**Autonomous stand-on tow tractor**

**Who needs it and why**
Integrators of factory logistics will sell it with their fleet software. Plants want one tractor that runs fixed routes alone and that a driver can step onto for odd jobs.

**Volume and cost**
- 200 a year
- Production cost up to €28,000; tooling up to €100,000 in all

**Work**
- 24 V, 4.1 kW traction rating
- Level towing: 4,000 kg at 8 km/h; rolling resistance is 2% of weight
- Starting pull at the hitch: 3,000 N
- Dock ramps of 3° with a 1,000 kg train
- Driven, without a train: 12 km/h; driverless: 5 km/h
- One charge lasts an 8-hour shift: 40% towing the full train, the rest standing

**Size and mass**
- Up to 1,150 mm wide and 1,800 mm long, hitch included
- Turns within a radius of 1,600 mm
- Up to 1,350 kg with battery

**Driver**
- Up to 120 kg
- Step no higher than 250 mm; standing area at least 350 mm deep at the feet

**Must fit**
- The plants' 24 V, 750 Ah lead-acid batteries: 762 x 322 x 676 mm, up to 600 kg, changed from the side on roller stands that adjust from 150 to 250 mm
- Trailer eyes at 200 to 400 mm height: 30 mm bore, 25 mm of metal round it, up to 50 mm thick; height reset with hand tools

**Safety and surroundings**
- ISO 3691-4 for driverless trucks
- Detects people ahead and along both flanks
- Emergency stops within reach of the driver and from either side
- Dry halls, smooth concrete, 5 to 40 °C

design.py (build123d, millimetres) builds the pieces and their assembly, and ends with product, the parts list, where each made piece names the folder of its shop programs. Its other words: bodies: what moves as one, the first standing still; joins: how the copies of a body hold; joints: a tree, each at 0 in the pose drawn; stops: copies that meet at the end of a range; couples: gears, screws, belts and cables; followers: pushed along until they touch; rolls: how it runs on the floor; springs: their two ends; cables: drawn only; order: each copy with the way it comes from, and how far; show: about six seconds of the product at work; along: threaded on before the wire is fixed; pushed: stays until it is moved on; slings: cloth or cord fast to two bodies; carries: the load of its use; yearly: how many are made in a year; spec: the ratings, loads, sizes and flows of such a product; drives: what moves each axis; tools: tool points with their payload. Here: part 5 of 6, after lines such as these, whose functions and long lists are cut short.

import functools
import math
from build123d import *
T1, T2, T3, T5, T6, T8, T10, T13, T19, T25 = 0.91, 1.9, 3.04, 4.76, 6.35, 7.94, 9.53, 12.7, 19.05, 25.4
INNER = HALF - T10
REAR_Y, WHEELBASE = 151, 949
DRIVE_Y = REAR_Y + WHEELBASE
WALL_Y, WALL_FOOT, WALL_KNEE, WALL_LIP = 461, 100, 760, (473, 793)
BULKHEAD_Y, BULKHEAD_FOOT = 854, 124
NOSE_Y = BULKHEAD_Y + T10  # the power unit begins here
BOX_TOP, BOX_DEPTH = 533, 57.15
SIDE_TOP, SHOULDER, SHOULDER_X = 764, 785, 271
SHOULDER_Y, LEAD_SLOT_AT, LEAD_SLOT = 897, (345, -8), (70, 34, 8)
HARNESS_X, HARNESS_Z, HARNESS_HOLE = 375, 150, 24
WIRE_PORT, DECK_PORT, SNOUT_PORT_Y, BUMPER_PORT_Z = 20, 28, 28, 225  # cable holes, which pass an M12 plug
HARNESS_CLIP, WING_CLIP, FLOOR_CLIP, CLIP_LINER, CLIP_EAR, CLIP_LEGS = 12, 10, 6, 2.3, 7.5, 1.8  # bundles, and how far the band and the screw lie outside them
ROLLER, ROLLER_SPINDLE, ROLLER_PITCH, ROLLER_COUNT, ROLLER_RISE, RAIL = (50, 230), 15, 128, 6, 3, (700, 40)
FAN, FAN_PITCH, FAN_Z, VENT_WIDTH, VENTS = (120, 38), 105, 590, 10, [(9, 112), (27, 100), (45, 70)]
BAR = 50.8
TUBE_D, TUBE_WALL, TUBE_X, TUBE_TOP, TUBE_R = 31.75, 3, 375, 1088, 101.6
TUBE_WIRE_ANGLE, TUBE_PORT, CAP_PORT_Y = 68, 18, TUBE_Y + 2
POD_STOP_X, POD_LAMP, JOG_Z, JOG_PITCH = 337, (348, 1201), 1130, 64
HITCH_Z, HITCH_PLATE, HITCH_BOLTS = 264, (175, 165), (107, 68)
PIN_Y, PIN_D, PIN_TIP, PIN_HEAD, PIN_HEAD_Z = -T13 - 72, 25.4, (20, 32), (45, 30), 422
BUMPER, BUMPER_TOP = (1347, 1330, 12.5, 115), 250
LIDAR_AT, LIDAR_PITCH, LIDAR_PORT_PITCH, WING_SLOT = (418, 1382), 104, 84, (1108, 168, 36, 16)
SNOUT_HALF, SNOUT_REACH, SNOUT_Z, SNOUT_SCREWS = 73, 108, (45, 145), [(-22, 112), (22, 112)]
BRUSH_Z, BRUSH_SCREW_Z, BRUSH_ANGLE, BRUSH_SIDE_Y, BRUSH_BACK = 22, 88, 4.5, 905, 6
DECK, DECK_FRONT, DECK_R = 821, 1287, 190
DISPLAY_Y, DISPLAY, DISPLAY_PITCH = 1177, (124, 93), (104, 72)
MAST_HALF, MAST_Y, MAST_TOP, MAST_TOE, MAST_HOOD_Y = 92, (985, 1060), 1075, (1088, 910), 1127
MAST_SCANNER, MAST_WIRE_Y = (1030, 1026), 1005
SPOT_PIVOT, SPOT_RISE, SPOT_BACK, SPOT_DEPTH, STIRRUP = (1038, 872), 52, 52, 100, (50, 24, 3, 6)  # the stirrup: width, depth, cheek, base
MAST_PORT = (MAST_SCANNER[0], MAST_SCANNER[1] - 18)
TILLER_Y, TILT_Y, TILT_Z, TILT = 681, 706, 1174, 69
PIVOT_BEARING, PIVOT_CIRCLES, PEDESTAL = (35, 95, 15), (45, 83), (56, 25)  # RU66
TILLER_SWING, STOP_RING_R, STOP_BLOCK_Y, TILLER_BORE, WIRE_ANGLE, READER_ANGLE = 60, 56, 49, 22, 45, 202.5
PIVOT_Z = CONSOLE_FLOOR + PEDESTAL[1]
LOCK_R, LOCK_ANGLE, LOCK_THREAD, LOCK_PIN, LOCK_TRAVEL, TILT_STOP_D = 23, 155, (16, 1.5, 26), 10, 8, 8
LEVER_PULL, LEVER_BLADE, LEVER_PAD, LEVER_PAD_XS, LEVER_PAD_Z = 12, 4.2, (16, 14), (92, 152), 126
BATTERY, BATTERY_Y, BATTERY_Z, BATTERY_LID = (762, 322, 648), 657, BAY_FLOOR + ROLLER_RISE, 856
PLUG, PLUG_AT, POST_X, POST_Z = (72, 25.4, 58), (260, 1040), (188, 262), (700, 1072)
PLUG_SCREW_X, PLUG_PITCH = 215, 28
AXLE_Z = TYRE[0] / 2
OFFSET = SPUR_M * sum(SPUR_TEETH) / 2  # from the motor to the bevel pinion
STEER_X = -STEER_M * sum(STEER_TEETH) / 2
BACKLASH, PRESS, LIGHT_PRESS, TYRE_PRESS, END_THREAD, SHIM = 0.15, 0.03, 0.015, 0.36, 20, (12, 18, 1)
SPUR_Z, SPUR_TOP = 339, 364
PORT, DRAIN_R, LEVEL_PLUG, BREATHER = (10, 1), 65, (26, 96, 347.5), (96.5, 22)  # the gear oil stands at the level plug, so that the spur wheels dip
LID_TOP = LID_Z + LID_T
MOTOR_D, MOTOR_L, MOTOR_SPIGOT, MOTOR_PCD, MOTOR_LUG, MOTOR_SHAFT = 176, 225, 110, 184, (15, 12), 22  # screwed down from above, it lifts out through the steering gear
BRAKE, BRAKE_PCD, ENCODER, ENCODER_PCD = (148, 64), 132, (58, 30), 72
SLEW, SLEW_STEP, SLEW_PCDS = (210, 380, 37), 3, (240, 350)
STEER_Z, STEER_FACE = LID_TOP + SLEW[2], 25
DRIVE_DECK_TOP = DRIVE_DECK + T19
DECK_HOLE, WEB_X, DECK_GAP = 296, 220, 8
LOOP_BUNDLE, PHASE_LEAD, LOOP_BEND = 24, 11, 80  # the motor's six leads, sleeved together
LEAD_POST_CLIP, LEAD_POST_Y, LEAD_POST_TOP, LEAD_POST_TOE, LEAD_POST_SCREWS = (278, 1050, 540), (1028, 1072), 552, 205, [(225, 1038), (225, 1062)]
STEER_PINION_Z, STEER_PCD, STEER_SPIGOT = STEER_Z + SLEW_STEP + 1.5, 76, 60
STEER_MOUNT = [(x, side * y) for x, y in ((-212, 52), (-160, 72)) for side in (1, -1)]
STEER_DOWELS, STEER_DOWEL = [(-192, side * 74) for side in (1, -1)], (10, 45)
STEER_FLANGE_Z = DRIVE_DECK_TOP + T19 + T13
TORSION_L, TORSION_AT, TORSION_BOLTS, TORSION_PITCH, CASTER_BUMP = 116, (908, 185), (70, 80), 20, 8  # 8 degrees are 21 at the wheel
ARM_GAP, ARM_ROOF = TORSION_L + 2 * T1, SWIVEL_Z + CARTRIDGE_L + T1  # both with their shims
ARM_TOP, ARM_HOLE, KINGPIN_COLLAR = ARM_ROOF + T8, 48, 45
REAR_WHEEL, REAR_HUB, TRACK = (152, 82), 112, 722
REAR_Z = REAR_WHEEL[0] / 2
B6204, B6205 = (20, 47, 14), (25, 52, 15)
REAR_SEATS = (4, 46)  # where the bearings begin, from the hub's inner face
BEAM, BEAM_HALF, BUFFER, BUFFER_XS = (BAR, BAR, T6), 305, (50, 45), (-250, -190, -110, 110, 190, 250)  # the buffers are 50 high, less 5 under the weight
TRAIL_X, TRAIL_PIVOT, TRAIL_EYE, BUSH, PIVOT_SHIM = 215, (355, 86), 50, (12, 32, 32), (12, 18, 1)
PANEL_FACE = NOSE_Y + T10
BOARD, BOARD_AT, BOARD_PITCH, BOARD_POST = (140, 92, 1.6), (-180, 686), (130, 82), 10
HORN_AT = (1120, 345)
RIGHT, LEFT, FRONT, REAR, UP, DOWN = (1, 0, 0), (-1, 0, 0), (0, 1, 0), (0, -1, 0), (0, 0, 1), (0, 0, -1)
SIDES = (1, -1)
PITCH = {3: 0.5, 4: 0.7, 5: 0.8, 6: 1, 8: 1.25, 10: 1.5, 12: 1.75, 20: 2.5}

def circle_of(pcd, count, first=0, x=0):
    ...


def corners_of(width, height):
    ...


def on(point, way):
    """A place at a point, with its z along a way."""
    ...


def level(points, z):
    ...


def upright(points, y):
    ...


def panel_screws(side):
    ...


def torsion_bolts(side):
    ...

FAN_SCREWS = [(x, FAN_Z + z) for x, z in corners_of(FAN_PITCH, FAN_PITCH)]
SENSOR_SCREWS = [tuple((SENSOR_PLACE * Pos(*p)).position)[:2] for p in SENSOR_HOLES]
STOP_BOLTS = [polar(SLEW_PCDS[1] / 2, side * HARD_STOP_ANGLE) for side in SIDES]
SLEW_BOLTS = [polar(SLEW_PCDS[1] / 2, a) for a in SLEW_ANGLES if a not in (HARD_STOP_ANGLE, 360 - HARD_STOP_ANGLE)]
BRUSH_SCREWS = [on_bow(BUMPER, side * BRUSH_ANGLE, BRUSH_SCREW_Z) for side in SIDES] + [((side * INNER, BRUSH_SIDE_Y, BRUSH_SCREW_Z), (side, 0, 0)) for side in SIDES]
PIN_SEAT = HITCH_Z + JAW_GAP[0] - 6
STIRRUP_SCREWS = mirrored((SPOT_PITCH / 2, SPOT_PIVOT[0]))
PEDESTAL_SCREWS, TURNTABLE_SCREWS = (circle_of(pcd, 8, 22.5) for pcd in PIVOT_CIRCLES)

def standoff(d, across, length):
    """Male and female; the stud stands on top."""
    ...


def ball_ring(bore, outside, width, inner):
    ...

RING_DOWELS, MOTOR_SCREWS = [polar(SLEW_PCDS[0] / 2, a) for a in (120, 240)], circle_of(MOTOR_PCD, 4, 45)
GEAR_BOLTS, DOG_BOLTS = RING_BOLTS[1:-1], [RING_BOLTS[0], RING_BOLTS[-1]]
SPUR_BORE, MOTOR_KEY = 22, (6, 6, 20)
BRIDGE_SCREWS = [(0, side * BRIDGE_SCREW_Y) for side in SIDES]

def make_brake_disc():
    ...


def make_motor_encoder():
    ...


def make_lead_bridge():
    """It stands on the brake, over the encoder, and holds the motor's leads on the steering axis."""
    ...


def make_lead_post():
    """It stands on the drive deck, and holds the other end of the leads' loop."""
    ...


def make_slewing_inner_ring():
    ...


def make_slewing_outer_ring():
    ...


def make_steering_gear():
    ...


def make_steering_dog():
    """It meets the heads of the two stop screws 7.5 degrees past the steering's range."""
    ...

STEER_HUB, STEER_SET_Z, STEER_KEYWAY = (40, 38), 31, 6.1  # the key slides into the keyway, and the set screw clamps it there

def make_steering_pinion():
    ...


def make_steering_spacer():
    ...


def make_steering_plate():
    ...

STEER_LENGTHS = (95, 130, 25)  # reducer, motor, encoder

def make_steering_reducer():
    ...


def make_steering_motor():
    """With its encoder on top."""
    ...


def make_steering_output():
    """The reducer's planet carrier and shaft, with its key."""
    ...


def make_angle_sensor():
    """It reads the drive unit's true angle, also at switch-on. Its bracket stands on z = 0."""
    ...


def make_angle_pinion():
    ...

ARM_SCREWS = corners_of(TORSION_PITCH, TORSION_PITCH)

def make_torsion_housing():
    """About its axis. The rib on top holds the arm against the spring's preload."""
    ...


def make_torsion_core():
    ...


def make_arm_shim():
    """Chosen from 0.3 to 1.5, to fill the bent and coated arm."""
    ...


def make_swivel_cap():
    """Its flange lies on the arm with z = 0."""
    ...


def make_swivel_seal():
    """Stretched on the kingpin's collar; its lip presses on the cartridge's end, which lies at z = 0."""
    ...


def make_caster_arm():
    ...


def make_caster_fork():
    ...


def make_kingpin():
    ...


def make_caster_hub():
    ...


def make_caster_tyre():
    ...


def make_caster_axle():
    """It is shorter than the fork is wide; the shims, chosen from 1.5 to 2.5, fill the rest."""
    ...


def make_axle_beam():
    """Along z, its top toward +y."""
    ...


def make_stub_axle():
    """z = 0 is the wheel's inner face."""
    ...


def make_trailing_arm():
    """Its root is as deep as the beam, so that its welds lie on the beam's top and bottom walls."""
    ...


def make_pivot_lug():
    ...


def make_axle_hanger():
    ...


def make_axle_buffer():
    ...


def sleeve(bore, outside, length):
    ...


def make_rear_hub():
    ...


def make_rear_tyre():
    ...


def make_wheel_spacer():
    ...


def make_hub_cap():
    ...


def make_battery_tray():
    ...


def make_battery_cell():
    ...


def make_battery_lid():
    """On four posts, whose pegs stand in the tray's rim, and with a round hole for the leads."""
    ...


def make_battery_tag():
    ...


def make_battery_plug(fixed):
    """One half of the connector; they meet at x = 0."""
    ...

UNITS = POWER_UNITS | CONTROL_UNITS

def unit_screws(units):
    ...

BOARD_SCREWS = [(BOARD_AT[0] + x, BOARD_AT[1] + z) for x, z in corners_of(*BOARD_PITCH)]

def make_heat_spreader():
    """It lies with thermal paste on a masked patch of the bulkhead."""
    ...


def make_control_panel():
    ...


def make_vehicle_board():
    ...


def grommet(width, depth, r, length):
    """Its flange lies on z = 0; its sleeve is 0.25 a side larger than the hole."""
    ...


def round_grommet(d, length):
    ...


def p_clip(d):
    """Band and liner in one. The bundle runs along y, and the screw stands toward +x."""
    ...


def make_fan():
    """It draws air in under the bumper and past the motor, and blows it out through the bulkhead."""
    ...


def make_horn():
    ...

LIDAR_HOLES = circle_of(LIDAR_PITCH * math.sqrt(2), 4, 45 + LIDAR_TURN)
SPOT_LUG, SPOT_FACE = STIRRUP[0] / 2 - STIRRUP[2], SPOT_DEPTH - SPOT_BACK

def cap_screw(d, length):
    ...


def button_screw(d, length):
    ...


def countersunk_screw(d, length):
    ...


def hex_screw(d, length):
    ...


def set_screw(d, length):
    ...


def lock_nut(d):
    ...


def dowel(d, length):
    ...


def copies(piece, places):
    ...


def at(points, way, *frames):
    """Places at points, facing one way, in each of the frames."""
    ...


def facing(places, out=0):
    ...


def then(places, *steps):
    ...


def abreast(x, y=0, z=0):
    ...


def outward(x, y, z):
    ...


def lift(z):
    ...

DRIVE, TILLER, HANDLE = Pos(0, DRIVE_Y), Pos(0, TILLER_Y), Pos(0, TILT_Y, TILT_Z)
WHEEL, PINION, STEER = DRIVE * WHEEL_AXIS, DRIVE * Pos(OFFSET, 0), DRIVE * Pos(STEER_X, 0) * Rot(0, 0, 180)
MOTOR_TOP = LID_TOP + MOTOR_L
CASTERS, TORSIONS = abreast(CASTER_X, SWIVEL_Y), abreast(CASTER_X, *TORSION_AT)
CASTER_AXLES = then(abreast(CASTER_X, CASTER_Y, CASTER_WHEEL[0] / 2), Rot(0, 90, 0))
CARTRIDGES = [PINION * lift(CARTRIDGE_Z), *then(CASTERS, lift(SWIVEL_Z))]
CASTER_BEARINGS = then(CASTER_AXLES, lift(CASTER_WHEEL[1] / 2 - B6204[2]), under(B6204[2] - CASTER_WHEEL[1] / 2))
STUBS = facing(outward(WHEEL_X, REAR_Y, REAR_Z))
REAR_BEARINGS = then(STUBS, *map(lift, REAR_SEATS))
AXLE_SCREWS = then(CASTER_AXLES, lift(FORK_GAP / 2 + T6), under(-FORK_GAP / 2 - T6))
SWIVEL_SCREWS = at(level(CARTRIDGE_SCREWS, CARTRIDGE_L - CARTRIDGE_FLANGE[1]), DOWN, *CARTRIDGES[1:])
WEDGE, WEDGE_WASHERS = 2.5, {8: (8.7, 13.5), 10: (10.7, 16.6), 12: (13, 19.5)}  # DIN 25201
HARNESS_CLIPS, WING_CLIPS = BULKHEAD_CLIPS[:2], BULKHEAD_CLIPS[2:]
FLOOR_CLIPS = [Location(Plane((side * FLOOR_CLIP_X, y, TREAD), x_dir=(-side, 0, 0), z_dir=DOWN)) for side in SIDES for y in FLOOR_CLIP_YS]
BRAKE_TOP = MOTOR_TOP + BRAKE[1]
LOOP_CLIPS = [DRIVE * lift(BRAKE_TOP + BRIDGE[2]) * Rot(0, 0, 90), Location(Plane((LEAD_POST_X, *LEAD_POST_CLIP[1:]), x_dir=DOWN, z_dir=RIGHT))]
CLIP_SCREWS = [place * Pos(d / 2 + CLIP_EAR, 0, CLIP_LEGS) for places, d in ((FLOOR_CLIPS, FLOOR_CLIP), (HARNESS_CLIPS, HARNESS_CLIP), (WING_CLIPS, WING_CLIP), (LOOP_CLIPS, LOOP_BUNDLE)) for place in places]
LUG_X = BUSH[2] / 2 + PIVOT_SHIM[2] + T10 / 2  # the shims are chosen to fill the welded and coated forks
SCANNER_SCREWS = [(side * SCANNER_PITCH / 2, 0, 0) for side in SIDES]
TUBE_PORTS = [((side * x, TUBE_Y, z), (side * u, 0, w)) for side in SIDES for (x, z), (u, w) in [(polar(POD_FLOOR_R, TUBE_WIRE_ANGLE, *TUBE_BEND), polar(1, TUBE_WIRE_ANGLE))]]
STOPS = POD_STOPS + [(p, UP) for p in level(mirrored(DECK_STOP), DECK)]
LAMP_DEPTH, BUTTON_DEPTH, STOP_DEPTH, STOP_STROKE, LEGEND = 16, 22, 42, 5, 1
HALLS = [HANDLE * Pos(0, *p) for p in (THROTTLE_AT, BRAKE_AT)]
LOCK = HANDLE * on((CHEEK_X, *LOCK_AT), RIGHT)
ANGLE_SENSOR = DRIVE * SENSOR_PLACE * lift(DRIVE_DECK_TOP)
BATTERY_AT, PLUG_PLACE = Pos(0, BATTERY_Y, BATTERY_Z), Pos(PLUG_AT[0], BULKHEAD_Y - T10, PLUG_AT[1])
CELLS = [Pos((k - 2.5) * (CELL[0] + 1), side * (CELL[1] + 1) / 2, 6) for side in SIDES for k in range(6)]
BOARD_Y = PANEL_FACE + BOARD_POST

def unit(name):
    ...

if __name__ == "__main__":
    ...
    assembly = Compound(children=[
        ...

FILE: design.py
        DRIVE * lift(MOTOR_TOP) * make_brake_disc(),  # Brake disc-1
        *copies(cap_screw(6, 75), at(level(circle_of(BRAKE_PCD, 3, 60), BRAKE_TOP), UP, DRIVE)),  # Brake screw
        DRIVE * lift(BRAKE_TOP) * make_motor_encoder(),  # Motor encoder-1
        *copies(cap_screw(4, 8), at(level(circle_of(ENCODER_PCD, 2, 90), BRAKE_TOP + 2), UP, DRIVE)),  # Encoder screw
        DRIVE * lift(BRAKE_TOP) * make_lead_bridge(),  # Lead bridge-1
        *copies(cap_screw(5, 12), at(level(BRIDGE_SCREWS, BRAKE_TOP + T3), UP, DRIVE)),  # Bridge screw
        Pos() * make_lead_post(),  # Lead post-1
        *copies(cap_screw(8, 20), at(level(LEAD_POST_SCREWS, DRIVE_DECK_TOP + T5), UP)),  # Lead post screw
        *copies(dowel(8, 24), at(level(RING_DOWELS, LID_TOP - 12), UP, DRIVE)),  # Ring dowel
        DRIVE * lift(LID_TOP) * make_slewing_inner_ring(),  # Slewing inner ring-1
        DRIVE * lift(LID_TOP) * make_slewing_outer_ring(),  # Slewing outer ring-1
        *copies(countersunk_screw(12, 35), at(level(SLEW_BOLTS, DRIVE_DECK_TOP), UP, DRIVE)),  # Slewing screw
        *copies(cap_screw(12, 35), at(level(STOP_BOLTS, DRIVE_DECK_TOP), UP, DRIVE)),  # Steering stop screw
        DRIVE * lift(STEER_Z) * make_steering_gear(),  # Steering gear-1
        *copies(cap_screw(10, 65), at(level(GEAR_BOLTS, STEER_Z + STEER_FACE - 11), UP, DRIVE)),  # Ring screw
        DRIVE * lift(STEER_Z + STEER_FACE) * make_steering_dog(),  # Steering dog-1
        *copies(cap_screw(10, 80), at(level(DOG_BOLTS, STEER_Z + STEER_FACE + T6), UP, DRIVE)),  # Dog screw
        ANGLE_SENSOR * make_angle_sensor(),  # Angle sensor-1
        ANGLE_SENSOR * Rot(0, 0, 180) * make_angle_pinion(),  # Angle pinion-1
        *copies(cap_screw(6, 20), at(level(SENSOR_SCREWS, DRIVE_DECK_TOP + 3), UP, DRIVE)),  # Sensor screw
        *copies(dowel(*STEER_DOWEL), at(level(STEER_DOWELS, STEER_FLANGE_Z), DOWN, DRIVE)),  # Steering dowel
        DRIVE * lift(DRIVE_DECK_TOP) * make_steering_spacer(),  # Steering spacer-1
        DRIVE * lift(DRIVE_DECK_TOP + T19) * make_steering_plate(),  # Steering plate-1
        *copies(cap_screw(10, 45), at(level(STEER_MOUNT, STEER_FLANGE_Z), UP, DRIVE)),  # Steering plate screw
        STEER * lift(STEER_FLANGE_Z) * make_steering_reducer(),  # Steering reducer-1
        STEER * lift(STEER_FLANGE_Z) * make_steering_output(),  # Steering output-1
        DRIVE * Pos(STEER_X, 0, STEER_FLANGE_Z + STEER_LENGTHS[0]) * make_steering_motor(),  # Steering motor-1
        *copies(countersunk_screw(6, 25), at(level(circle_of(STEER_PCD, 4, 45), DRIVE_DECK_TOP + T19), DOWN, STEER)),  # Reducer screw
        STEER * lift(STEER_PINION_Z) * make_steering_pinion(),  # Steering pinion-1
        STEER * on((SPUR_BORE / 2 + 8.5, 0, STEER_PINION_Z + STEER_SET_Z), RIGHT) * set_screw(6, 6),  # Pinion set screw-1

        *copies(make_torsion_housing(), TORSIONS),  # Torsion housing
        *copies(make_torsion_core(), TORSIONS),  # Torsion core
        *copies(cap_screw(10, 20), at(upright(torsion_bolts(1) + torsion_bolts(-1), BULKHEAD_Y), REAR)),  # Torsion screw
        *copies(make_caster_arm(), CASTERS),  # Caster arm
        *copies(make_arm_shim(), then(TORSIONS, *[on((side * TORSION_L / 2, 0, 0), (side, 0, 0)) for side in SIDES])),  # Arm shim
        *copies(make_swivel_cap(), then(CASTERS, lift(ARM_TOP))),  # Swivel cap
        *copies(make_swivel_seal(), CARTRIDGES[1:]),  # Swivel seal
        *copies(countersunk_screw(8, 20), then(TORSIONS, *[on((side * (ARM_GAP / 2 + T8), *p), (side, 0, 0)) for side in SIDES for p in ARM_SCREWS])),  # Arm screw
        *copies(sleeve(*WEDGE_WASHERS[8], WEDGE), SWIVEL_SCREWS),  # Swivel washer
        *copies(cap_screw(8, 20), then(SWIVEL_SCREWS, lift(WEDGE))),  # Swivel screw
        *copies(make_kingpin(), CASTERS),  # Kingpin
        *copies(make_caster_fork(), CASTERS),  # Caster fork
        *copies(make_caster_axle(), CASTER_AXLES),  # Caster axle
        *copies(ball_ring(*B6204, True), CASTER_BEARINGS),  # Caster bearing inner
        *copies(ball_ring(*B6204, False), CASTER_BEARINGS),  # Caster bearing outer
        *copies(sleeve(B6204[0], 28, 2), then(CASTER_BEARINGS, lift(B6204[2]))),  # Caster shim
        *copies(hex_screw(10, 20), then(AXLE_SCREWS, lift(WEDGE))),  # Caster axle screw
        *copies(make_caster_hub(), CASTER_AXLES),  # Caster hub
        *copies(make_caster_tyre(), CASTER_AXLES),  # Caster tyre

        Location(Plane((0, REAR_Y, REAR_Z), x_dir=FRONT, z_dir=RIGHT)) * make_axle_beam(),  # Axle beam-1
        *copies(make_stub_axle(), STUBS),  # Stub axle
        *copies(make_trailing_arm(), abreast(TRAIL_X)),  # Trailing arm
        *copies(sleeve(*BUSH), facing(outward(TRAIL_X - BUSH[2] / 2, *TRAIL_PIVOT))),  # Pivot bush
        *copies(sleeve(*PIVOT_SHIM), then(abreast(TRAIL_X, *TRAIL_PIVOT), *facing(outward(BUSH[2] / 2, 0, 0)))),  # Pivot shim
        *copies(make_pivot_lug(), then(abreast(TRAIL_X), *abreast(LUG_X))),  # Pivot lug
        *copies(hex_screw(12, 70), facing([(p, -Vector(way)) for p, way in outward(TRAIL_X - LUG_X - T10 / 2, *TRAIL_PIVOT)])),  # Pivot screw
        *copies(lock_nut(12), facing(outward(TRAIL_X + LUG_X + T10 / 2, *TRAIL_PIVOT))),  # Pivot nut
        Pos(0, REAR_Y) * make_axle_hanger(),  # Axle hanger-1
        *copies(make_axle_buffer(), [Pos(x, REAR_Y, REAR_Z + BAR / 2) for x in BUFFER_XS]),  # Axle buffer
        *copies(cap_screw(10, 16), at([(x, REAR_Y, REAR_Z + BAR / 2 - T6) for x in BUFFER_XS], DOWN)),  # Buffer screw
        *copies(ball_ring(*B6205, True), REAR_BEARINGS),  # Rear bearing inner
        *copies(ball_ring(*B6205, False), REAR_BEARINGS),  # Rear bearing outer
        *copies(make_wheel_spacer(), then(STUBS, lift(REAR_SEATS[0] + B6205[2]))),  # Wheel spacer
        *copies(make_rear_hub(), STUBS),  # Rear hub
        *copies(make_rear_tyre(), then(STUBS, lift(REAR_WHEEL[1] / 2))),  # Rear tyre
        *copies(make_hub_cap(), then(STUBS, lift(REAR_WHEEL[1] - 5))),  # Hub cap

        BATTERY_AT * make_battery_tray(),  # Battery tray-1
        *copies(make_battery_cell(), then([BATTERY_AT], *CELLS)),  # Battery cell
        BATTERY_AT * lift(BATTERY[2]) * make_battery_lid(),  # Battery lid-1
        BATTERY_AT * Pos(277, -BATTERY[1] / 2, BATTERY[2] - 13) * make_battery_tag(),  # Battery tag-1
        PLUG_PLACE * make_battery_plug(True),  # Truck connector-1
        PLUG_PLACE * make_battery_plug(False),  # Battery plug-1
        *copies(cap_screw(6, 35), at([(PLUG_SCREW_X - PLUG_AT[0], -PLUG[1], side * PLUG_PITCH / 2) for side in SIDES], REAR, PLUG_PLACE)),  # Connector screw
        Pos(0, NOSE_Y) * make_heat_spreader(),  # Heat spreader-1
        Pos(0, NOSE_Y) * make_control_panel(),  # Control panel-1
        *copies(cap_screw(6, 20), at(upright(panel_screws(1) + panel_screws(-1), PANEL_FACE), FRONT)),  # Panel screw
        unit("Traction inverter"),  # Traction inverter-1
        unit("Steering inverter"),  # Steering inverter-1
        unit("Main contactor"),  # Main contactor-1
        unit("Main fuse"),  # Main fuse-1
        unit("Steering contactor"),  # Steering contactor-1
        unit("Navigation computer"),  # Navigation computer-1
        unit("Safety controller"),  # Safety controller-1
        unit("DC converter"),  # DC converter-1
        unit("Wireless client"),  # Wireless client-1
        *copies(cap_screw(5, 12), at(upright(unit_screws(UNITS), PANEL_FACE + 4), FRONT)),  # Unit screw
        *copies(standoff(3, 5.5, BOARD_POST), at(upright(BOARD_SCREWS, BOARD_Y), REAR)),  # Board post
        Location(Plane((BOARD_AT[0], BOARD_Y, BOARD_AT[1]), x_dir=LEFT, z_dir=FRONT)) * make_vehicle_board(),  # Vehicle board-1
        *copies(cap_screw(3, 6), at(upright(BOARD_SCREWS, BOARD_Y + BOARD[2]), FRONT)),  # Board screw
        on((-WEB_X - T13, *HORN_AT), LEFT) * make_horn(),  # Horn-1
        Location(Plane((0, NOSE_Y, FAN_Z), x_dir=RIGHT, z_dir=FRONT)) * make_fan(),  # Fan-1
        *copies(cap_screw(4, 45), at(upright(FAN_SCREWS, NOSE_Y + FAN[1]), FRONT)),  # Fan screw
        *copies(round_grommet(HARNESS_HOLE, T10), at([(side * HARNESS_X, y, HARNESS_Z) for y in (WALL_Y, BULKHEAD_Y) for side in SIDES], REAR)),  # Harness grommet
        *copies(round_grommet(TUBE_PORT, 7), facing(TUBE_PORTS) + at([(side * TUBE_X, CAP_PORT_Y, BOX_TOP - T13) for side in SIDES], DOWN)),  # Tube grommet
        *copies(round_grommet(WIRE_PORT, T5), [Pos(0, BUMPER[0] + SNOUT_PORT_Y, SNOUT_Z[1]), on((0, BUMPER[0], BUMPER_PORT_Z), FRONT)]),  # Nose grommet
        *copies(round_grommet(WIRE_PORT, T3), facing([(p, -Vector(way)) for p, way in outward(MAST_HALF - T3, *MAST_PORT)])),  # Scanner grommet
        Pos(0, MAST_WIRE_Y, DECK + T3) * round_grommet(DECK_PORT, T3 + T6),  # Deck grommet-1
        *copies(grommet(*WING_SLOT[2:], WING_SLOT[3] / 2, T13), [Location(Plane(p, x_dir=FRONT, z_dir=-Vector(way))) for p, way in outward(INNER - T13, *WING_SLOT[:2])]),  # Wing grommet
        Pos(LEAD_SLOT_AT[0], SHOULDER_Y + LEAD_SLOT_AT[1], SHOULDER) * grommet(*LEAD_SLOT, 5),  # Lead grommet-1
        *copies(p_clip(FLOOR_CLIP), FLOOR_CLIPS),  # Pod lead clip
        *copies(p_clip(HARNESS_CLIP), HARNESS_CLIPS),  # Harness clip
        *copies(p_clip(WING_CLIP), WING_CLIPS),  # Wing cable clip
        *copies(p_clip(LOOP_BUNDLE), LOOP_CLIPS),  # Loop clip
        *copies(button_screw(5, 6), CLIP_SCREWS),  # Clip screw
    ])


# ---- The product

ORANGE, GREY, BLACK, RED = "#f0561d paint", "#3a3c3e paint", "#1c1c1d paint", "#a81a18 paint"
ZINC, DARK_STEEL, PLASTIC, RUBBER = "zinc steel", "#57544c steel", "#232426 plastic", "black rubber"
S235, S355 = "mild steel S235", "structural steel S355"


def named(*items):
    """Copies by name: "Screw-1..4" stands for four of them, and a bare name for its only copy."""
    found = []
    for item in ", ".join(items).split(", "):
        name, _, numbers = item.rpartition("-") if item[-1].isdigit() else (item, "", "1")
        first, _, last = numbers.partition("..")
        found += [f"{name}-{k}" for k in range(int(first), int(last or first) + 1)]
    return found


def made(material, finish, names):
    return {name: {"folder": name.lower().replace(" ", "_"), "material": material, "finish": finish} for name in names.split(", ")}


def standard(size, names, finish=ZINC):
    return {name: {"bought": size, "finish": finish} for name in names.split(", ")}


def locked(size, names, finish=ZINC):
    """Screws that come with a nylon patch on their thread; it is dry, and does no harm to ABS or PC."""
    return standard(f"{size} with nylon patch DIN 267-28", names, finish)


def bought(name, material, finish, grams, *threads, **more):
    return {"bought": name, "material": material, "finish": finish, "grams": grams, "threads": [t for group in threads for t in group], **more}


def thread(d, points, way, length, male=False, pitch=None):
    return [{"male": male, "d": d, "pitch": pitch or PITCH[d], "from": list(p), "to": list(Vector(*p) + Vector(way) * length)} for p in points]


def barrel(depth):
    return thread(22, [(0, 0, 0)], DOWN, depth - 1, True, 1.5)


def joined(how, first, *others):
    return [[named(first)[0], other, how] for other in named(*others)]


def put(items, way=None, travel=300, **more):
    """A step of assembly; a list of moves in place of a way leads round a corner."""
    step = {"put": [items] if items.startswith("@") else named(items), **more}
    if isinstance(way, list):
        return step | {"path": [list(move) for move in way]}
    return step | ({"from": list(way), "travel": travel} if way else {})


def group(name, *steps):
    return {"group": name, "steps": list(steps)}


def hinge(name, base, moves, place, axis, limits=None, **more):
    return {"name": name, "type": "hinge", "on": base, "moves": moves, "at": list(place), "axis": list(axis), **({"range": limits} if limits else {}), **more}


def slide(name, base, moves, place, axis, limits, **more):
    return hinge(name, base, moves, place, axis, limits, **more) | {"type": "slide"}


def span(k, count, first=0):
    """The copies that belong to the right (1) or left (2) one of a pair."""
    return f"{first + (k - 1) * count + 1}..{first + k * count}"


HANDS = [(1, "right", 1), (2, "left", -1)]
ORIGIN = [(0, 0, 0)]
PLUG_THREAD = thread(PORT[0], ORIGIN, DOWN, 7, True, PORT[1])
MOTOR = "AC traction motor 24 V 4.1 kW, with 110 spigot, four lugs and thermal sensor"
BRAKE_UNIT = "spring-applied disc brake 24 V 40 W, 32 N m"
GEARMOTOR = "planetary gear motor 24 V 500 W, 35:1, with encoder"
SLEWING_RING = "sealed crossed roller slewing ring 210 x 380 x 40"
BEVEL_SET = "matched bevel gear set, module 3.5, 9 and 45 teeth, splined, case-hardened"
TORSION_BLOCK = "polyurethane torsion spring block, 54 square, 600 N m at 8 degrees, preloaded to 135"
TILLER_BEARING = "crossed roller bearing RU66, 35 x 95 x 15"
HALL_UNIT = "two-channel Hall rotary switch 5 V, through shaft, with return spring, 40 degrees each way"
STOP_BUTTON = "emergency stop button 22 mm, 34 mm head, 2 NC, 24 V 3 A"
TILT_LOCK = "sprung index plunger with pull knob, M16x1.5 by 26, pin 10, travel 8"
BATTERY_UNIT = "lead-acid traction battery 24 V 750 Ah in a steel tray"
LIDAR, SMALL_LIDAR = "safety laser scanner 24 V 7 W, 275 degrees, in its levelling bracket", "laser scanner 24 V 3 W, 270 degrees"
LAMP, SPOT, LCD, KEY = "LED signal lamp 24 V 1 W, 22 mm", "blue LED spot lamp 24 V 10 W, on a tilting stirrup", "LCD display 24 V 3 W, CAN", "key switch 22 mm, 24 V 10 A, off, manual and automatic, with two mode contacts"
POWER_KEY_UNIT = "key switch 22 mm, 24 V 10 A, off and on"
ANGLE_UNIT = "two-channel absolute steering angle sensor 24 V, multi-turn, with bracket and pinion of module 3, 17 teeth"
CASTER_BEARING, REAR_BEARING = "sealed ball bearing 6204-2RS, 20 x 47 x 14", "sealed ball bearing 6205-2RS, 25 x 52 x 15"
SMALL_BEARING, LARGE_BEARING = "taper roller bearing 32005, 25 x 47 x 15", "taper roller bearing 32008, 40 x 68 x 19"

pieces = {
    **made(S235, ORANGE, "Side plate, Rear plate, Kick panel, Box cap, Platform, Battery wall, Battery floor, Floor rib, Bay bar, Bay tube, Battery stop, Bulkhead, Right shoulder, Left shoulder, Deck shelf, "
           "Cover tab, Connector post, Deck web, Drive deck, Lamp band, Hoop, Backrest panel, Upright rib, Cross rib, Chain lug, Side tube, Pod back, Pod rim, Pod floor, Pod post, Pod lid, Pivot lug, Axle hanger, "
           "Roller rail, Wall rib, Caster stop, Tail rib, Deck rail, Gate lug, Battery gate"),
    **made(S235, GREY, "Bumper, Bumper ledge, Wing top, Wing skirt, Wing guard, Wing floor, Wing tab, Nose bracket, Nose gusset"),
    **made(S235, BLACK, "Top deck, Bracket foot, Sensor bracket, Bracket hood, Bracket face, Column, Column collar, Cable duct, Console plate, Stop block, Caster arm"),
    **made(S355, BLACK, "Axle beam, Stub axle, Trailing arm, Caster fork, Kingpin"),
    **made(S355, ZINC, "Nut plate, Tiller pedestal, Stop ring, Steering dog, Steering spacer, Steering plate, Lead bridge, Lead post, Gearbox lid, Case cover, Cartridge, Small end washer, Large end washer, Caster axle, Caster hub, Wheel spacer, Rear hub"),
    **made(S355, DARK_STEEL, "Hitch plate"), **made("cast steel", DARK_STEEL, "Coupler"), **made("alloy steel 42CrMo4", "blackened steel", "Hitch pin, Grip spindle, Grip peg"), **made(S235, RED, "Pin head, Pin loop"),
    **made("cast iron", GREY, "Gear case, Wheel hub"), **made("alloy steel 42CrMo4", "steel", "Wheel shaft, Steering gear"),
    **made("case-hardening steel 16MnCr5", "steel", "Motor pinion, Spur wheel, Steering pinion"),
    **made("aluminium 6061-T6", "aluminium", "Heat spreader, Control panel"), **made("aluminium 6061-T6", "#2b2b2c aluminium", "Pad board, Turntable, Knuckle"), **made("aluminium A356", BLACK, "Handle"),
    **made("ABS", PLASTIC, "Console shell, Console nose, Head rear, Thumbwheel, Cable hood"), **made("PA6-GF30", PLASTIC, "Brake lever, Left brake lever"), **made("ABS", "#55585c plastic", "Head front"), **made("ABS", "#f0561d plastic", "Service cover"),
    **made("rubber", RUBBER, "Floor mat, Tray mat"), **made("foam", "#262524 rubber", "Knee pad, Back pad"), **made("FR4", "green", "Vehicle board"),
    **made("steel DC01", "steel", "Cartridge shim, Arm shim, Deck shim"), **made("PP", PLASTIC, "Battery spacer"), **made("acetal (POM)", PLASTIC, "Twist grip, Friction plug"), **made("spring steel", "steel", "Friction spring"),

    **locked("ISO4762 M3x6", "Board screw"), **locked("ISO4762 M3x10", "Reader screw"), **locked("ISO4762 M4x8", "Encoder screw"), **locked("ISO4762 M4x30", "Turntable screw"),
    **locked("ISO4762 M4x20", "Battery switch screw"), **locked("ISO4762 M4x45", "Fan screw, Pedestal screw"), **standard("TAPPING 4.2x32", "Head clamp screw", "blackened steel"), **standard("ISO2338 10x45", "Steering dowel", "steel"),
    **locked("ISO4762 M5x12", "Unit screw, Hood screw, Bridge screw"), **locked("ISO4762 M6x20", "Panel screw, Sensor screw"),
    **locked("ISO4762 M6x35", "Connector screw"), **locked("ISO4762 M6x75", "Brake screw"), **locked("ISO4762 M8x16", "Nose screw"), **locked("ISO4762 M8x20", "Knuckle screw, Cartridge screw, Swivel screw, Lead post screw"),
    **locked("ISO4762 M8x25", "Case cover screw, Lid screw, Motor screw, Gate screw"), **locked("ISO4762 M8x30", "Battery stop screw"), **locked("ISO4762 M10x16", "Buffer screw"),
    **locked("ISO4762 M10x20", "Torsion screw"), **locked("ISO4762 M10x45", "Steering plate screw"), **locked("ISO4762 M10x65", "Ring screw"), **locked("ISO4762 M10x80", "Dog screw"),
    **locked("ISO4762 M12x35", "Steering stop screw"), **standard("ISO4762 M20x50", "Hitch screw"), **locked("ISO7380 M4x8", "Jog screw"), **locked("ISO7380 M4x10", "Pod lid screw, Console nose screw"),
    **locked("ISO7380 M4x12", "Wing lamp screw, Scanner screw, Display screw"), **locked("ISO7380 M5x6", "Clip screw"), **locked("ISO7380 M5x20", "Lidar screw"), **locked("ISO7380 M6x10", "Bracket screw"),
    **locked("ISO7380 M6x16", "Spot lamp screw"), **locked("ISO7380 M6x20", "Brush screw"), **locked("ISO7380 M8x16", "Spacer screw"), **locked("ISO7380 M8x20", "Deck screw"), **locked("ISO10642 M5x16", "Cover screw", ORANGE),
    **locked("ISO10642 M6x25", "Reducer screw"), **locked("ISO10642 M8x20", "Arm screw"), **locked("ISO10642 M12x35", "Slewing screw"), **locked("ISO4026 M6x6", "Pinion set screw"),
    **locked("ISO4017 M8x16", "Pad screw", "brass"), **standard("ISO7089 M8", "Pad washer", "brass"),
    **locked("ISO7380 M10x20", "Wing screw"), **standard("ISO7089 M10", "Wing washer"), **locked("ISO4762 M12x40", "Drive deck screw"), **standard("ISO7089 M12", "Drive deck washer"),
    **locked("ISO4017 M8x16", "Spot pivot screw"), **standard("ISO4017 M10x20", "End screw, Caster axle screw"), **standard("ISO4017 M12x70", "Pivot screw"), **standard("ISO4017 M12x30", "Hub screw"),
    **standard("ISO7040 M12", "Pivot nut"), **standard("TAPPING 4.8x25", "Console screw"), **standard("TAPPING 4.2x16", "Head screw", "blackened steel"), **standard("TAPPING 2.9x9.5", "Hall screw"),
    **standard("ISO2338 8x24", "Case dowel, Ring dowel", "steel"), **standard("ISO2338 16x140", "Tilt pin", "blackened steel"), **standard("ORING 165x3", "Cover O-ring", RUBBER),

    "Motor stator": bought(MOTOR, "aluminium", "aluminium", 19000, thread(6, level(circle_of(BRAKE_PCD, 3, 60), MOTOR_L), DOWN, 15)),
    "Motor rotor": bought(MOTOR, "steel", "steel", 11000, thread(10, [(0, 0, SPUR_Z - LID_TOP)], UP, 18)),
    "Brake body": bought(BRAKE_UNIT, "steel", ZINC, 5200, thread(4, level(circle_of(ENCODER_PCD, 2, 90), BRAKE[1]), DOWN, 10), thread(5, level(BRIDGE_SCREWS, BRAKE[1]), DOWN, 10)),
    "Brake disc": bought(BRAKE_UNIT, "aluminium", "dark grey plastic", 450),
    "Motor encoder": bought("hollow shaft encoder 5 V, 58 mm, 1024 lines, with two independent outputs", "aluminium", BLACK, 200),
    "Steering reducer": bought(GEARMOTOR, "steel", "steel", 3200, thread(6, level(circle_of(STEER_PCD, 4, 45), 0), UP, 15)),
    "Steering output": bought(GEARMOTOR, "steel", "steel", 450),
    "Steering motor": bought(GEARMOTOR, "aluminium", BLACK, 4300),
    "Slewing inner ring": bought(SLEWING_RING, "steel", "steel", 10000),
    "Slewing outer ring": bought(SLEWING_RING, "steel", "steel", 12000, thread(12, level(SLEW_BOLTS + STOP_BOLTS, SLEW[2] + SLEW_STEP), DOWN, 24)),
    "Bevel pinion": bought(BEVEL_SET + ", pinion", "steel", "steel", 620, thread(10, [(0, 0, SPUR_TOP - SHIM[2] - AXLE_Z)], DOWN, 18)),
    "Crown wheel": bought(BEVEL_SET + ", wheel", "steel", "steel", 2100),
    "Small cup": bought(SMALL_BEARING, "steel", "steel", 36), "Small cone": bought(SMALL_BEARING, "steel", "steel", 76),
    "Large cup": bought(LARGE_BEARING, "steel", "steel", 89), "Large cone": bought(LARGE_BEARING, "steel", "steel", 181),
    "Caster bearing inner": bought(CASTER_BEARING, "steel", "steel", 30), "Caster bearing outer": bought(CASTER_BEARING, "steel", "steel", 76),
    "Rear bearing inner": bought(REAR_BEARING, "steel", "steel", 38), "Rear bearing outer": bought(REAR_BEARING, "steel", "steel", 90),
    "Crown shim": bought("shim ring 40 x 50 x 1, steel, DIN 988", "steel", "steel", 5), "Pivot shim": bought("shim ring 12 x 18 x 1, steel, DIN 988", "steel", "steel", 1),
    "Shaft seal": bought("rotary shaft seal DIN3760-A 50 x 72 x 8, NBR", "rubber NBR", RUBBER, 28),
    "Drain plug": bought("screw plug DIN908 M10x1 with magnet and copper ring", "steel", ZINC, 8, PLUG_THREAD), "Level plug": bought("screw plug DIN908 M10x1 with copper ring", "steel", ZINC, 8, PLUG_THREAD),
    "Breather": bought("breather plug M10x1 with copper ring", "brass", "brass", 20, PLUG_THREAD),
    "Preload shim": bought("shim ring 12 x 18 x 1, steel, DIN 988", "steel", "steel", 1),
    **{name: bought(f"wedge lock washer pair DIN25201 M{d}, {WEDGE_WASHERS[d][0]} x {WEDGE_WASHERS[d][1]} x {WEDGE}", "steel", ZINC, grams) for name, d, grams in (("Swivel washer", 8, 1.5), ("Lock washer", 10, 2.3), ("Hub washer", 12, 3))},
    "Drive tyre": bought("polyurethane press-on tyre 305 x 121 x 203.2, on its steel band", "polyurethane", "#2a1c18 rubber", 8900),
    "Rear tyre": bought("polyurethane press-on tyre 152 x 82, 95 Shore A, on its steel band, for a 112 hub", "polyurethane", "#2a1c18 rubber", 1350),
    "Caster tyre": bought("polyurethane press-on tyre 102 x 64, 95 Shore A, on its steel band, for a 72 hub", "polyurethane", "#2a1c18 rubber", 520),
    "Angle sensor": bought(ANGLE_UNIT, "aluminium", BLACK, 170), "Angle pinion": bought(ANGLE_UNIT, "acetal", "white plastic", 30),
    "Swivel seal": bought("V-ring V-45A, NBR", "rubber NBR", RUBBER, 5), "Swivel cap": bought("grease cap for a 48 hole, NBR on a steel core, with grease nipple", "rubber NBR", RUBBER, 28),
    "Battery roller": bought("steel roller 50 x 230 on sealed ball bearings, spindle 15, rated 3 kN", "steel", ZINC, 1300),
    "Spacer sleeve": bought("flanged steel spacer sleeve 8.4 x 12 x 5.2, flange 18 x 1.5", "steel", ZINC, 4),
    "Mat tape": bought("double-sided foam tape, 2 thick, cut to 793 x 390", "foam", RUBBER, 60), "Pocket tape": bought("double-sided foam tape, 1 thick, cut to 140 x 185", "foam", RUBBER, 3),
    "Presence mat": bought("two-channel safety switch mat 24 V, 793 x 390 x 4", "PVC", RUBBER, 1600),
    "Battery switch": bought("two-channel inductive safety switch 24 V, flush, 2 mm range, in a block 14 x 40 x 12", "brass", "chrome", 45),
    "Fan": bought("fan 24 V 7 W, 120 x 120 x 38, with its own thermostat", "PBT", PLASTIC, 290),
    "Grip pin": bought("slotted spring pin ISO 8752 3 x 10, heavy duty", "spring steel", "blackened steel", 0.4),
    "Torsion housing": bought(TORSION_BLOCK, "steel", BLACK, 2900, thread(10, upright(corners_of(*TORSION_BOLTS), NOSE_Y - TORSION_AT[0]), FRONT, 12)),
    "Torsion core": bought(TORSION_BLOCK, "steel", ZINC, 900, *[thread(8, [(side * TORSION_L / 2, *p) for p in ARM_SCREWS], (-side, 0, 0), 20) for side in SIDES]),
    "Caster shim": bought("support washer DIN988 S 20 x 28 x 2", "steel", "steel", 5),
    "Pivot bush": bought("rubber-metal bush 12 x 32 x 32, radially 0.6 kN/mm, rated 3 kN", "steel", RUBBER, 75),
    "Axle buffer": bought("rubber-metal buffer 50 x 50, M10 stud of 28 and M10 thread", "rubber", RUBBER, 190, thread(10, [(0, 0, BUFFER[1])], UP, 28, True), thread(10, ORIGIN, UP, 10)),
    "Hub cap": bought("end cover 52 x 7, NBR on a steel core", "rubber NBR", RUBBER, 16),
    "Floor brush": bought("strip brush, 55 trim, on a steel back bent to order", "steel", "#141414 rubber", 1900, *[thread(6, [tuple(Vector(p) - Vector(way) * T13)], -Vector(way), BRUSH_BACK) for p, way in BRUSH_SCREWS]),
    "Manual pocket": bought("document pocket for a manual", "ABS", PLASTIC, 190),
    "Cover washer": bought("self-adhesive rubber washer 5.5 x 22 x 4.8", "rubber", RUBBER, 2),
    "Harness grommet": bought("rubber cable grommet for a 24 hole", "rubber", RUBBER, 2), "Tube grommet": bought("rubber cable grommet for an 18 hole", "rubber", RUBBER, 1),
    "Nose grommet": bought("rubber cable grommet for a 20 hole", "rubber", RUBBER, 1), "Scanner grommet": bought("rubber cable grommet for a 20 hole in 3 sheet", "rubber", RUBBER, 1),
    "Deck grommet": bought("rubber cable grommet for a 28 hole", "rubber", RUBBER, 2), "Wing grommet": bought("oblong rubber grommet 36 x 16", "rubber", RUBBER, 2), "Lead grommet": bought("oblong rubber grommet 70 x 34", "rubber", RUBBER, 5),
    "Harness clip": bought("rubber-lined steel cable clip for a bundle of 12, M5", "steel", ZINC, 7), "Wing cable clip": bought("rubber-lined steel cable clip for a bundle of 10, M5", "steel", ZINC, 6),
    "Pod lead clip": bought("rubber-lined steel cable clip for a lead of 6, M5", "steel", ZINC, 5), "Loop clip": bought("rubber-lined steel cable clip for a bundle of 24, M5", "steel", ZINC, 12),
    "Guard plug": bought("domed rubber plug for a 13 hole", "rubber", RUBBER, 1),
    "Hitch washer": bought("lock washer DIN7980 M20, 20.2 x 30.6 x 4.5", "steel", ZINC, 14),
    "S hook": bought("S hook 4.8 x 65", "steel", ZINC, 17), "Split ring": bought("split ring 60", "steel", ZINC, 17),
    "Chain": bought("long link chain 3 x 30, 18 links", "steel", ZINC, 80), "Pin keeper": bought("ball-lock keeper pin 6 x 72 with snap eye", "steel", ZINC, 95),
    "Tiller bearing outer": bought(TILLER_BEARING, "steel", "steel", 400), "Tiller bearing inner": bought(TILLER_BEARING, "steel", "steel", 220, thread(4, level(PEDESTAL_SCREWS, 0), UP, PIVOT_BEARING[2])),
    "Tilt stop pin": bought("hardened dowel pin 8 m6 x 24, steel, ISO 8734", "hardened steel, 60 HRC", "steel", 9.5), "Spring pin": bought("slotted spring pin ISO 8752 3 x 14, heavy duty", "spring steel", "blackened steel", 0.5),
    "Board post": bought("round standoff M3 x 10, male and female", "brass", "brass", 2, thread(3, [(0, 0, BOARD_POST)], UP, 6, True), thread(3, ORIGIN, UP, 7.8)),
    "Sensor magnet": bought("magnet ring 60 x 74 x 6 for an angle sensor", "ferrite", PLASTIC, 35),
    "Sensor reader": bought("two-channel Hall angle sensor head 5 V", "PBT", PLASTIC, 8),
    "Tilt bush": bought("flanged plain bush 16 x 18 x 17, PTFE-lined", "bronze", "bronze", 8),
    "Tilt lock body": bought(TILT_LOCK, "steel", "blackened steel", 38, thread(LOCK_THREAD[0], ORIGIN, UP, LOCK_THREAD[2], True, LOCK_THREAD[1])), "Tilt lock pin": bought(TILT_LOCK, "steel", PLASTIC, 38),
    "Hall switch": bought(HALL_UNIT, "PBT", PLASTIC, 45), "Hall shaft": bought(HALL_UNIT, "steel", "steel", 90),
    "Stop body": bought(STOP_BUTTON, "PA6", PLASTIC, 45, barrel(STOP_DEPTH)), "Stop head": bought(STOP_BUTTON, "PA6", "#e23a22 plastic", 12),
    "Stop legend": bought("yellow legend ring 40 for a stop button", "PVC", "#e0b414 plastic", 1),
    "Lamp body": bought(LAMP, "PA6", "#3a3430 plastic", 14, barrel(LAMP_DEPTH)), "Lamp lens": bought(LAMP, "PC", "#c9cde0 plastic", 4),
    "Push button": bought("sealed push button 22 mm, 1 NO, 24 V 2 A", "PA6", PLASTIC, 18, barrel(BUTTON_DEPTH)),
    "Key switch": bought(KEY, "zinc", "chrome", 70, barrel(STOP_DEPTH)), "Key blade": bought(KEY, "brass", PLASTIC, 10),
    "Power key switch": bought(POWER_KEY_UNIT, "zinc", "chrome", 60, barrel(STOP_DEPTH)), "Power key": bought(POWER_KEY_UNIT, "brass", PLASTIC, 10),
    "Panel nut": bought("ring nut M22 x 1.5 for panel fittings", "PA6", PLASTIC, 2, thread(22, ORIGIN, UP, 5, False, 1.5)),
    "Jog switch": bought("sealed twin hold-to-run jog switch 24 V 2 A, two channels for each button", "PA6", PLASTIC, 50, thread(4, [(0, 0, side * JOG_PITCH / 2) for side in SIDES], LEFT, 9)),
    "Safety lidar": bought(LIDAR, "aluminium", BLACK, 1150, thread(5, level(LIDAR_HOLES, 0), DOWN, 8)), "Lidar window": bought(LIDAR, "PC", "#101014 plastic", 150),
    "Scanner": bought(SMALL_LIDAR, "aluminium", "#1592d0 paint", 200, thread(4, SCANNER_SCREWS, UP, 10)), "Scanner window": bought(SMALL_LIDAR, "PC", "#101014 plastic", 50),
    "Wing lamp": bought("amber LED turn lamp 24 V 2 W", "PC", "#e8a818 plastic", 50, thread(4, [(0, side * 16, 0) for side in SIDES], UP, 10)),
    "Spot lamp": bought(SPOT, "aluminium", BLACK, 650, *[thread(8, [(side * SPOT_LUG, 0, 0)], (-side, 0, 0), 16) for side in SIDES]), "Spot lens": bought(SPOT, "PC", "#8fa3bd plastic", 15),
    "Spot stirrup": bought(SPOT, "steel", BLACK, 110, thread(6, [(x, 0, DECK + T3 - SPOT_PIVOT[1]) for x, _ in STIRRUP_SCREWS], UP, STIRRUP[3])),
    "Display": bought(LCD, "ABS", PLASTIC, 180, thread(4, level(corners_of(*DISPLAY_PITCH), 0), UP, 7)), "Display glass": bought(LCD, "glass", "#6f8078 plastic", 14),
    "Horn": bought("disc horn 24 V 1.5 A", "steel", BLACK, 210, thread(8, ORIGIN, DOWN, 11, True)),
    "Battery tray": bought(BATTERY_UNIT, "steel", "#7d7b74 paint", 76000), "Battery cell": bought(BATTERY_UNIT, "lead", PLASTIC, 41150),
    "Battery lid": bought(BATTERY_UNIT, "steel", "#a9a8a2 paint", 6200), "Battery tag": bought(BATTERY_UNIT, "ABS", "#c01820 plastic", 8),
    "Truck connector": bought("battery connector 175 A, grey, truck side", "PC", "#a4a6a8 plastic", 170), "Battery plug": bought("battery connector 175 A, grey, battery side", "PC", "#a4a6a8 plastic", 170),
    "Traction inverter": bought("AC traction inverter 24 V, 450 A peak a phase, CAN, with key input, precharge and safe torque off", "aluminium", PLASTIC, 2600), "Steering inverter": bought("AC steering inverter 24 V 70 A, CAN, with key input and precharge", "aluminium", PLASTIC, 900),
    "Main contactor": bought("main contactor 24 V 250 A, coil 12 W, with mirror contact", "steel", PLASTIC, 750), "Main fuse": bought("fuse holder with a 250 A main fuse, a 50 A steering fuse and a 15 A control fuse on one bar, 32 V", "PBT", PLASTIC, 190),
    "Steering contactor": bought("contactor 24 V 80 A, coil 4 W with clamp, with mirror contact", "steel", PLASTIC, 190),
    "Navigation computer": bought("fanless navigation computer 24 V 35 W, Ethernet and CAN", "aluminium", "aluminium", 1500), "Safety controller": bought("two-channel safety controller 24 V 10 W, with motion monitor, CAN and Ethernet", "PC", "#e0b414 plastic", 600),
    "DC converter": bought("DC converter 24 V to steady 24 V, 240 W, with enable input", "aluminium", "aluminium", 330), "Wireless client": bought("wireless client 24 V 4 W, with its aerial", "ABS", "light grey plastic", 110),
}

bodies = {
    "frame": named("Battery floor"),
    "drive unit": named("Gear case, Case cover, Cover O-ring, Case cover screw-1..6, Drain plug, Level plug, Breather, Shaft seal, Large cup-1..2, Cartridge, Cartridge shim, Small cup-1..2, Cartridge screw-1..4, Case dowel-1..2, Gearbox lid, Ring dowel-1..2",
                        "Lid screw-1..8, Motor stator, Motor screw-1..4, Brake body, Brake screw-1..3, Motor encoder, Encoder screw-1..2, Slewing inner ring, Steering gear, Ring screw-1..10, Steering dog, Dog screw-1..2",
                        "Lead bridge, Bridge screw-1..2, Loop clip, Clip screw-9"),
    "drive wheel": named("Wheel shaft, Large cone-1..2, Crown shim, Crown wheel, Preload shim-4, Large end washer, Lock washer-7, End screw-7, Wheel hub, Drive tyre, Hub washer-1..6, Hub screw-1..6"),
    "pinion shaft": named("Bevel pinion, Small cone-1..2, Spur wheel, Preload shim, Small end washer, Lock washer, End screw"),
    "motor rotor": named("Motor rotor, Motor pinion, Small end washer-2, Lock washer-2, End screw-2, Brake disc"),
    "steering pinion": named("Steering output, Steering pinion, Pinion set screw"), "angle pinion": named("Angle pinion"),
    "tiller": named("Tiller bearing outer, Turntable, Turntable screw-1..8, Stop ring, Sensor magnet, Knuckle, Knuckle screw-1..2, Tilt bush-1..2, Friction plug-1..4, Friction spring-1..4"),
    "handle": named("Handle, Tilt pin, Tilt stop pin, Tilt lock body, Head front, Head rear, Head screw-1..2, Head clamp screw-1..2, Hall switch-1..2, Hall screw-1..8, Push button-3..4, Panel nut-7..8, Grip spindle-1..2"),
    "tilt lock": named("Tilt lock pin"), "thumbwheels": named("Hall shaft, Thumbwheel-1..2, Spring pin-1..2, Grip peg-1..2"), "brake levers": named("Hall shaft-2, Brake lever, Left brake lever, Spring pin-3..4"),
    "hitch": named("Hitch plate, Coupler, Nut plate, Hitch washer-1..4, Hitch screw-1..4"), "hitch pin": named("Hitch pin, Pin head, Pin loop, Split ring, Pin keeper"),
    **{f"stop {k}": named(f"Stop head-{k}") for k in range(1, 5)},
}

joins = [
    *joined("weld", "Battery floor", "Floor rib-1..2, Roller rail-1..2, Bay bar, Battery wall, Bulkhead, Side plate-1..2"), *joined("weld", "Bay bar", "Wall rib-1..2, Side plate-1..2"),
    *[join for k in (1, 2) for join in joined("weld", f"Roller rail-{k}", "Floor rib-1..2") + joined("weld", f"Caster stop-{k}", f"Deck web-{k}, Bumper ledge")],
    *[join for k in (1, 2) for join in joined("weld", f"Tail rib-{k}", "Rear plate, Platform, Axle hanger, Battery wall") + joined("weld", f"Deck rail-{k}", f"Deck web-{k}")],
    *joined("weld", "Bulkhead", "Gate lug-2, Gate lug-4, Floor rib-1..2, Bay tube-1..2, Side plate-1..2, Right shoulder, Left shoulder, Deck shelf-1..2, Connector post, Deck web-1..2, Deck rail-1..2, Bumper, Column"),
    *joined("weld", "Platform", "Battery wall, Kick panel, Side plate-1..2, Pivot lug-1..4, Axle hanger"), *joined("weld", "Battery wall", "Side plate-1..2, Floor rib-1..2, Wall rib-1..2, Gate lug-1, Gate lug-3"),
    *joined("weld", "Rear plate", "Side plate-1..2, Kick panel, Box cap, Hoop"), *joined("weld", "Box cap", "Kick panel, Hoop, Backrest panel, Upright rib-1..2, Side tube-1..2"),
    *joined("weld", "Backrest panel", "Hoop, Upright rib-1..2, Cross rib, Chain lug"), *joined("weld", "Hoop", "Cross rib, Side tube-1..2, Pod rim-1..2"),
    *joined("weld", "Bumper", "Side plate-1..2, Bumper ledge"), *joined("weld", "Bumper ledge", "Lamp band, Deck web-1..2"), *joined("weld", "Column", "Cable duct, Column collar, Console plate, Deck shelf-1..2"), *joined("weld", "Console plate", "Stop block"),
    *joined("weld", "Side plate", "Right shoulder, Cover tab"), *joined("weld", "Side plate-2", "Left shoulder, Cover tab-2"), *joined("weld", "Right shoulder", "Deck shelf"), *joined("weld", "Left shoulder", "Deck shelf-2"),
    *joined("weld", "Sensor bracket", "Bracket foot, Bracket hood, Bracket face"), *joined("weld", "Axle beam", "Stub axle-1..2, Trailing arm-1..2"),
    *joined("weld", "Nose bracket", "Nose gusset-1..2"), *joined("weld", "Hitch plate", "Coupler"), *joined("weld", "Pin head", "Pin loop"), *joined("press", "Pin head", "Hitch pin"),
    *joined("linked", "Pin loop", "Split ring, Pin keeper"), *joined("linked", "S hook", "Chain lug, Chain"), *joined("linked", "Chain", "Split ring"),
    *joined("glue", "Platform", "Mat tape"), *joined("glue", "Presence mat", "Mat tape, Floor mat"), *joined("glue", "Battery wall", "Knee pad, Pocket tape"), *joined("glue", "Pocket tape", "Manual pocket"),
    *joined("glue", "Left shoulder", "Tray mat"), *joined("glue", "Pad board", "Back pad"),
    *joined("glue", "Stop ring", "Sensor magnet"), *joined("glue", "Battery tray", "Battery tag"), *joined("press", "Knuckle", "Tilt bush-1..2"), *joined("press", "Handle", "Tilt pin, Tilt stop pin"),
    *joined("glue", "Handle", "Grip spindle-1..2"),  # anaerobic retaining compound
    *joined("press", "Slewing inner ring", "Ring dowel-1..2"), *joined("press", "Drive deck", "Steering dowel-1..2"),
    *joined("press", "Gear case", "Large cup-1..2, Shaft seal, Case dowel-1..2"), *joined("press", "Wheel shaft", "Large cone-1..2"), *joined("press", "Bevel pinion", "Small cone-1..2"), *joined("press", "Wheel hub", "Drive tyre"),
    *joined("press", "Battery wall", "Harness grommet-1..2"), *joined("press", "Bulkhead", "Harness grommet-3..4"), *joined("press", "Nose bracket", "Nose grommet"), *joined("press", "Right shoulder", "Lead grommet"),
    *joined("press", "Bumper", "Nose grommet-2, Wing grommet-1..2"), *joined("press", "Box cap", "Tube grommet-3..4"), *joined("press", "Sensor bracket", "Scanner grommet-1..2"), *joined("press", "Top deck", "Deck grommet"),
    *joined("press", "Hall shaft", "Spring pin-1..2"), *joined("press", "Hall shaft-2", "Spring pin-3..4"), *[[copy, f"Spring pin-{k}", "press"] for k, copy in enumerate(named("Thumbwheel-1..2, Brake lever, Left brake lever"), 1)],
    *joined("press", "Cartridge", "Small cup-1..2"), *joined("rests", "Battery tray", f"Battery roller-1..{ROLLER_COUNT}"),
    *[join for k in range(1, ROLLER_COUNT + 1) for join in joined("rests", f"Battery roller-{k}", "Roller rail-1..2")],
    *joined("press", "Battery plug", "Truck connector"),  # its sprung contacts hold the halves together, and a hand pulls them apart
]

joints = [
    hinge("steering", "frame", "drive unit", (0, DRIVE_Y, STEER_Z), UP, [-90, 90]),
    hinge("steering pinion", "frame", "steering pinion", (STEER_X, DRIVE_Y, STEER_Z), UP),
    hinge("angle pinion", "frame", "angle pinion", ANGLE_SENSOR.position, UP),
    hinge("drive wheel", "drive unit", "drive wheel", (0, DRIVE_Y, AXLE_Z), LEFT),
    hinge("pinion shaft", "drive unit", "pinion shaft", (OFFSET, DRIVE_Y, SPUR_Z), UP),
    hinge("motor rotor", "drive unit", "motor rotor", (0, DRIVE_Y, SPUR_Z), UP),
    hinge("handle steering", "frame", "tiller", (0, TILLER_Y, PIVOT_Z), UP, [-TILLER_SWING, TILLER_SWING], holds_by=named("Friction plug, Tiller bearing inner")),
    hinge("handle tilt", "tiller", "handle", (0, TILT_Y, TILT_Z), RIGHT, [0, TILT], after={"tilt lock": LOCK_TRAVEL}, holds_by=named("Tilt lock pin, Knuckle")),
    slide("tilt lock", "handle", "tilt lock", LOCK.position, RIGHT, [0, LOCK_TRAVEL], holds_by=named("Tilt lock pin, Tilt lock body")),
    hinge("thumbwheels", "handle", "thumbwheels", HALLS[0].position, RIGHT, [-30, 30], holds_by=named("Hall shaft, Hall switch")),
    hinge("brake levers", "handle", "brake levers", HALLS[1].position, RIGHT, [0, LEVER_PULL], holds_by=named("Hall shaft-2, Hall switch-2")),
    slide("hitch height", "frame", "hitch", (0, 0, HITCH_Z), UP, [-70, 152], holds_by=named("Nut plate, Rear plate")),
    slide("hitch pin", "hitch", "hitch pin", (0, PIN_Y, PIN_SEAT), UP, [0, 110], comes_out=True),
    *[slide(f"stop {k}", "frame", f"stop {k}", p, -Vector(way), [0, STOP_STROKE], holds_by=named(f"Stop head-{k}, Stop body-{k}")) for k, (p, way) in enumerate(STOPS, 1)],
]
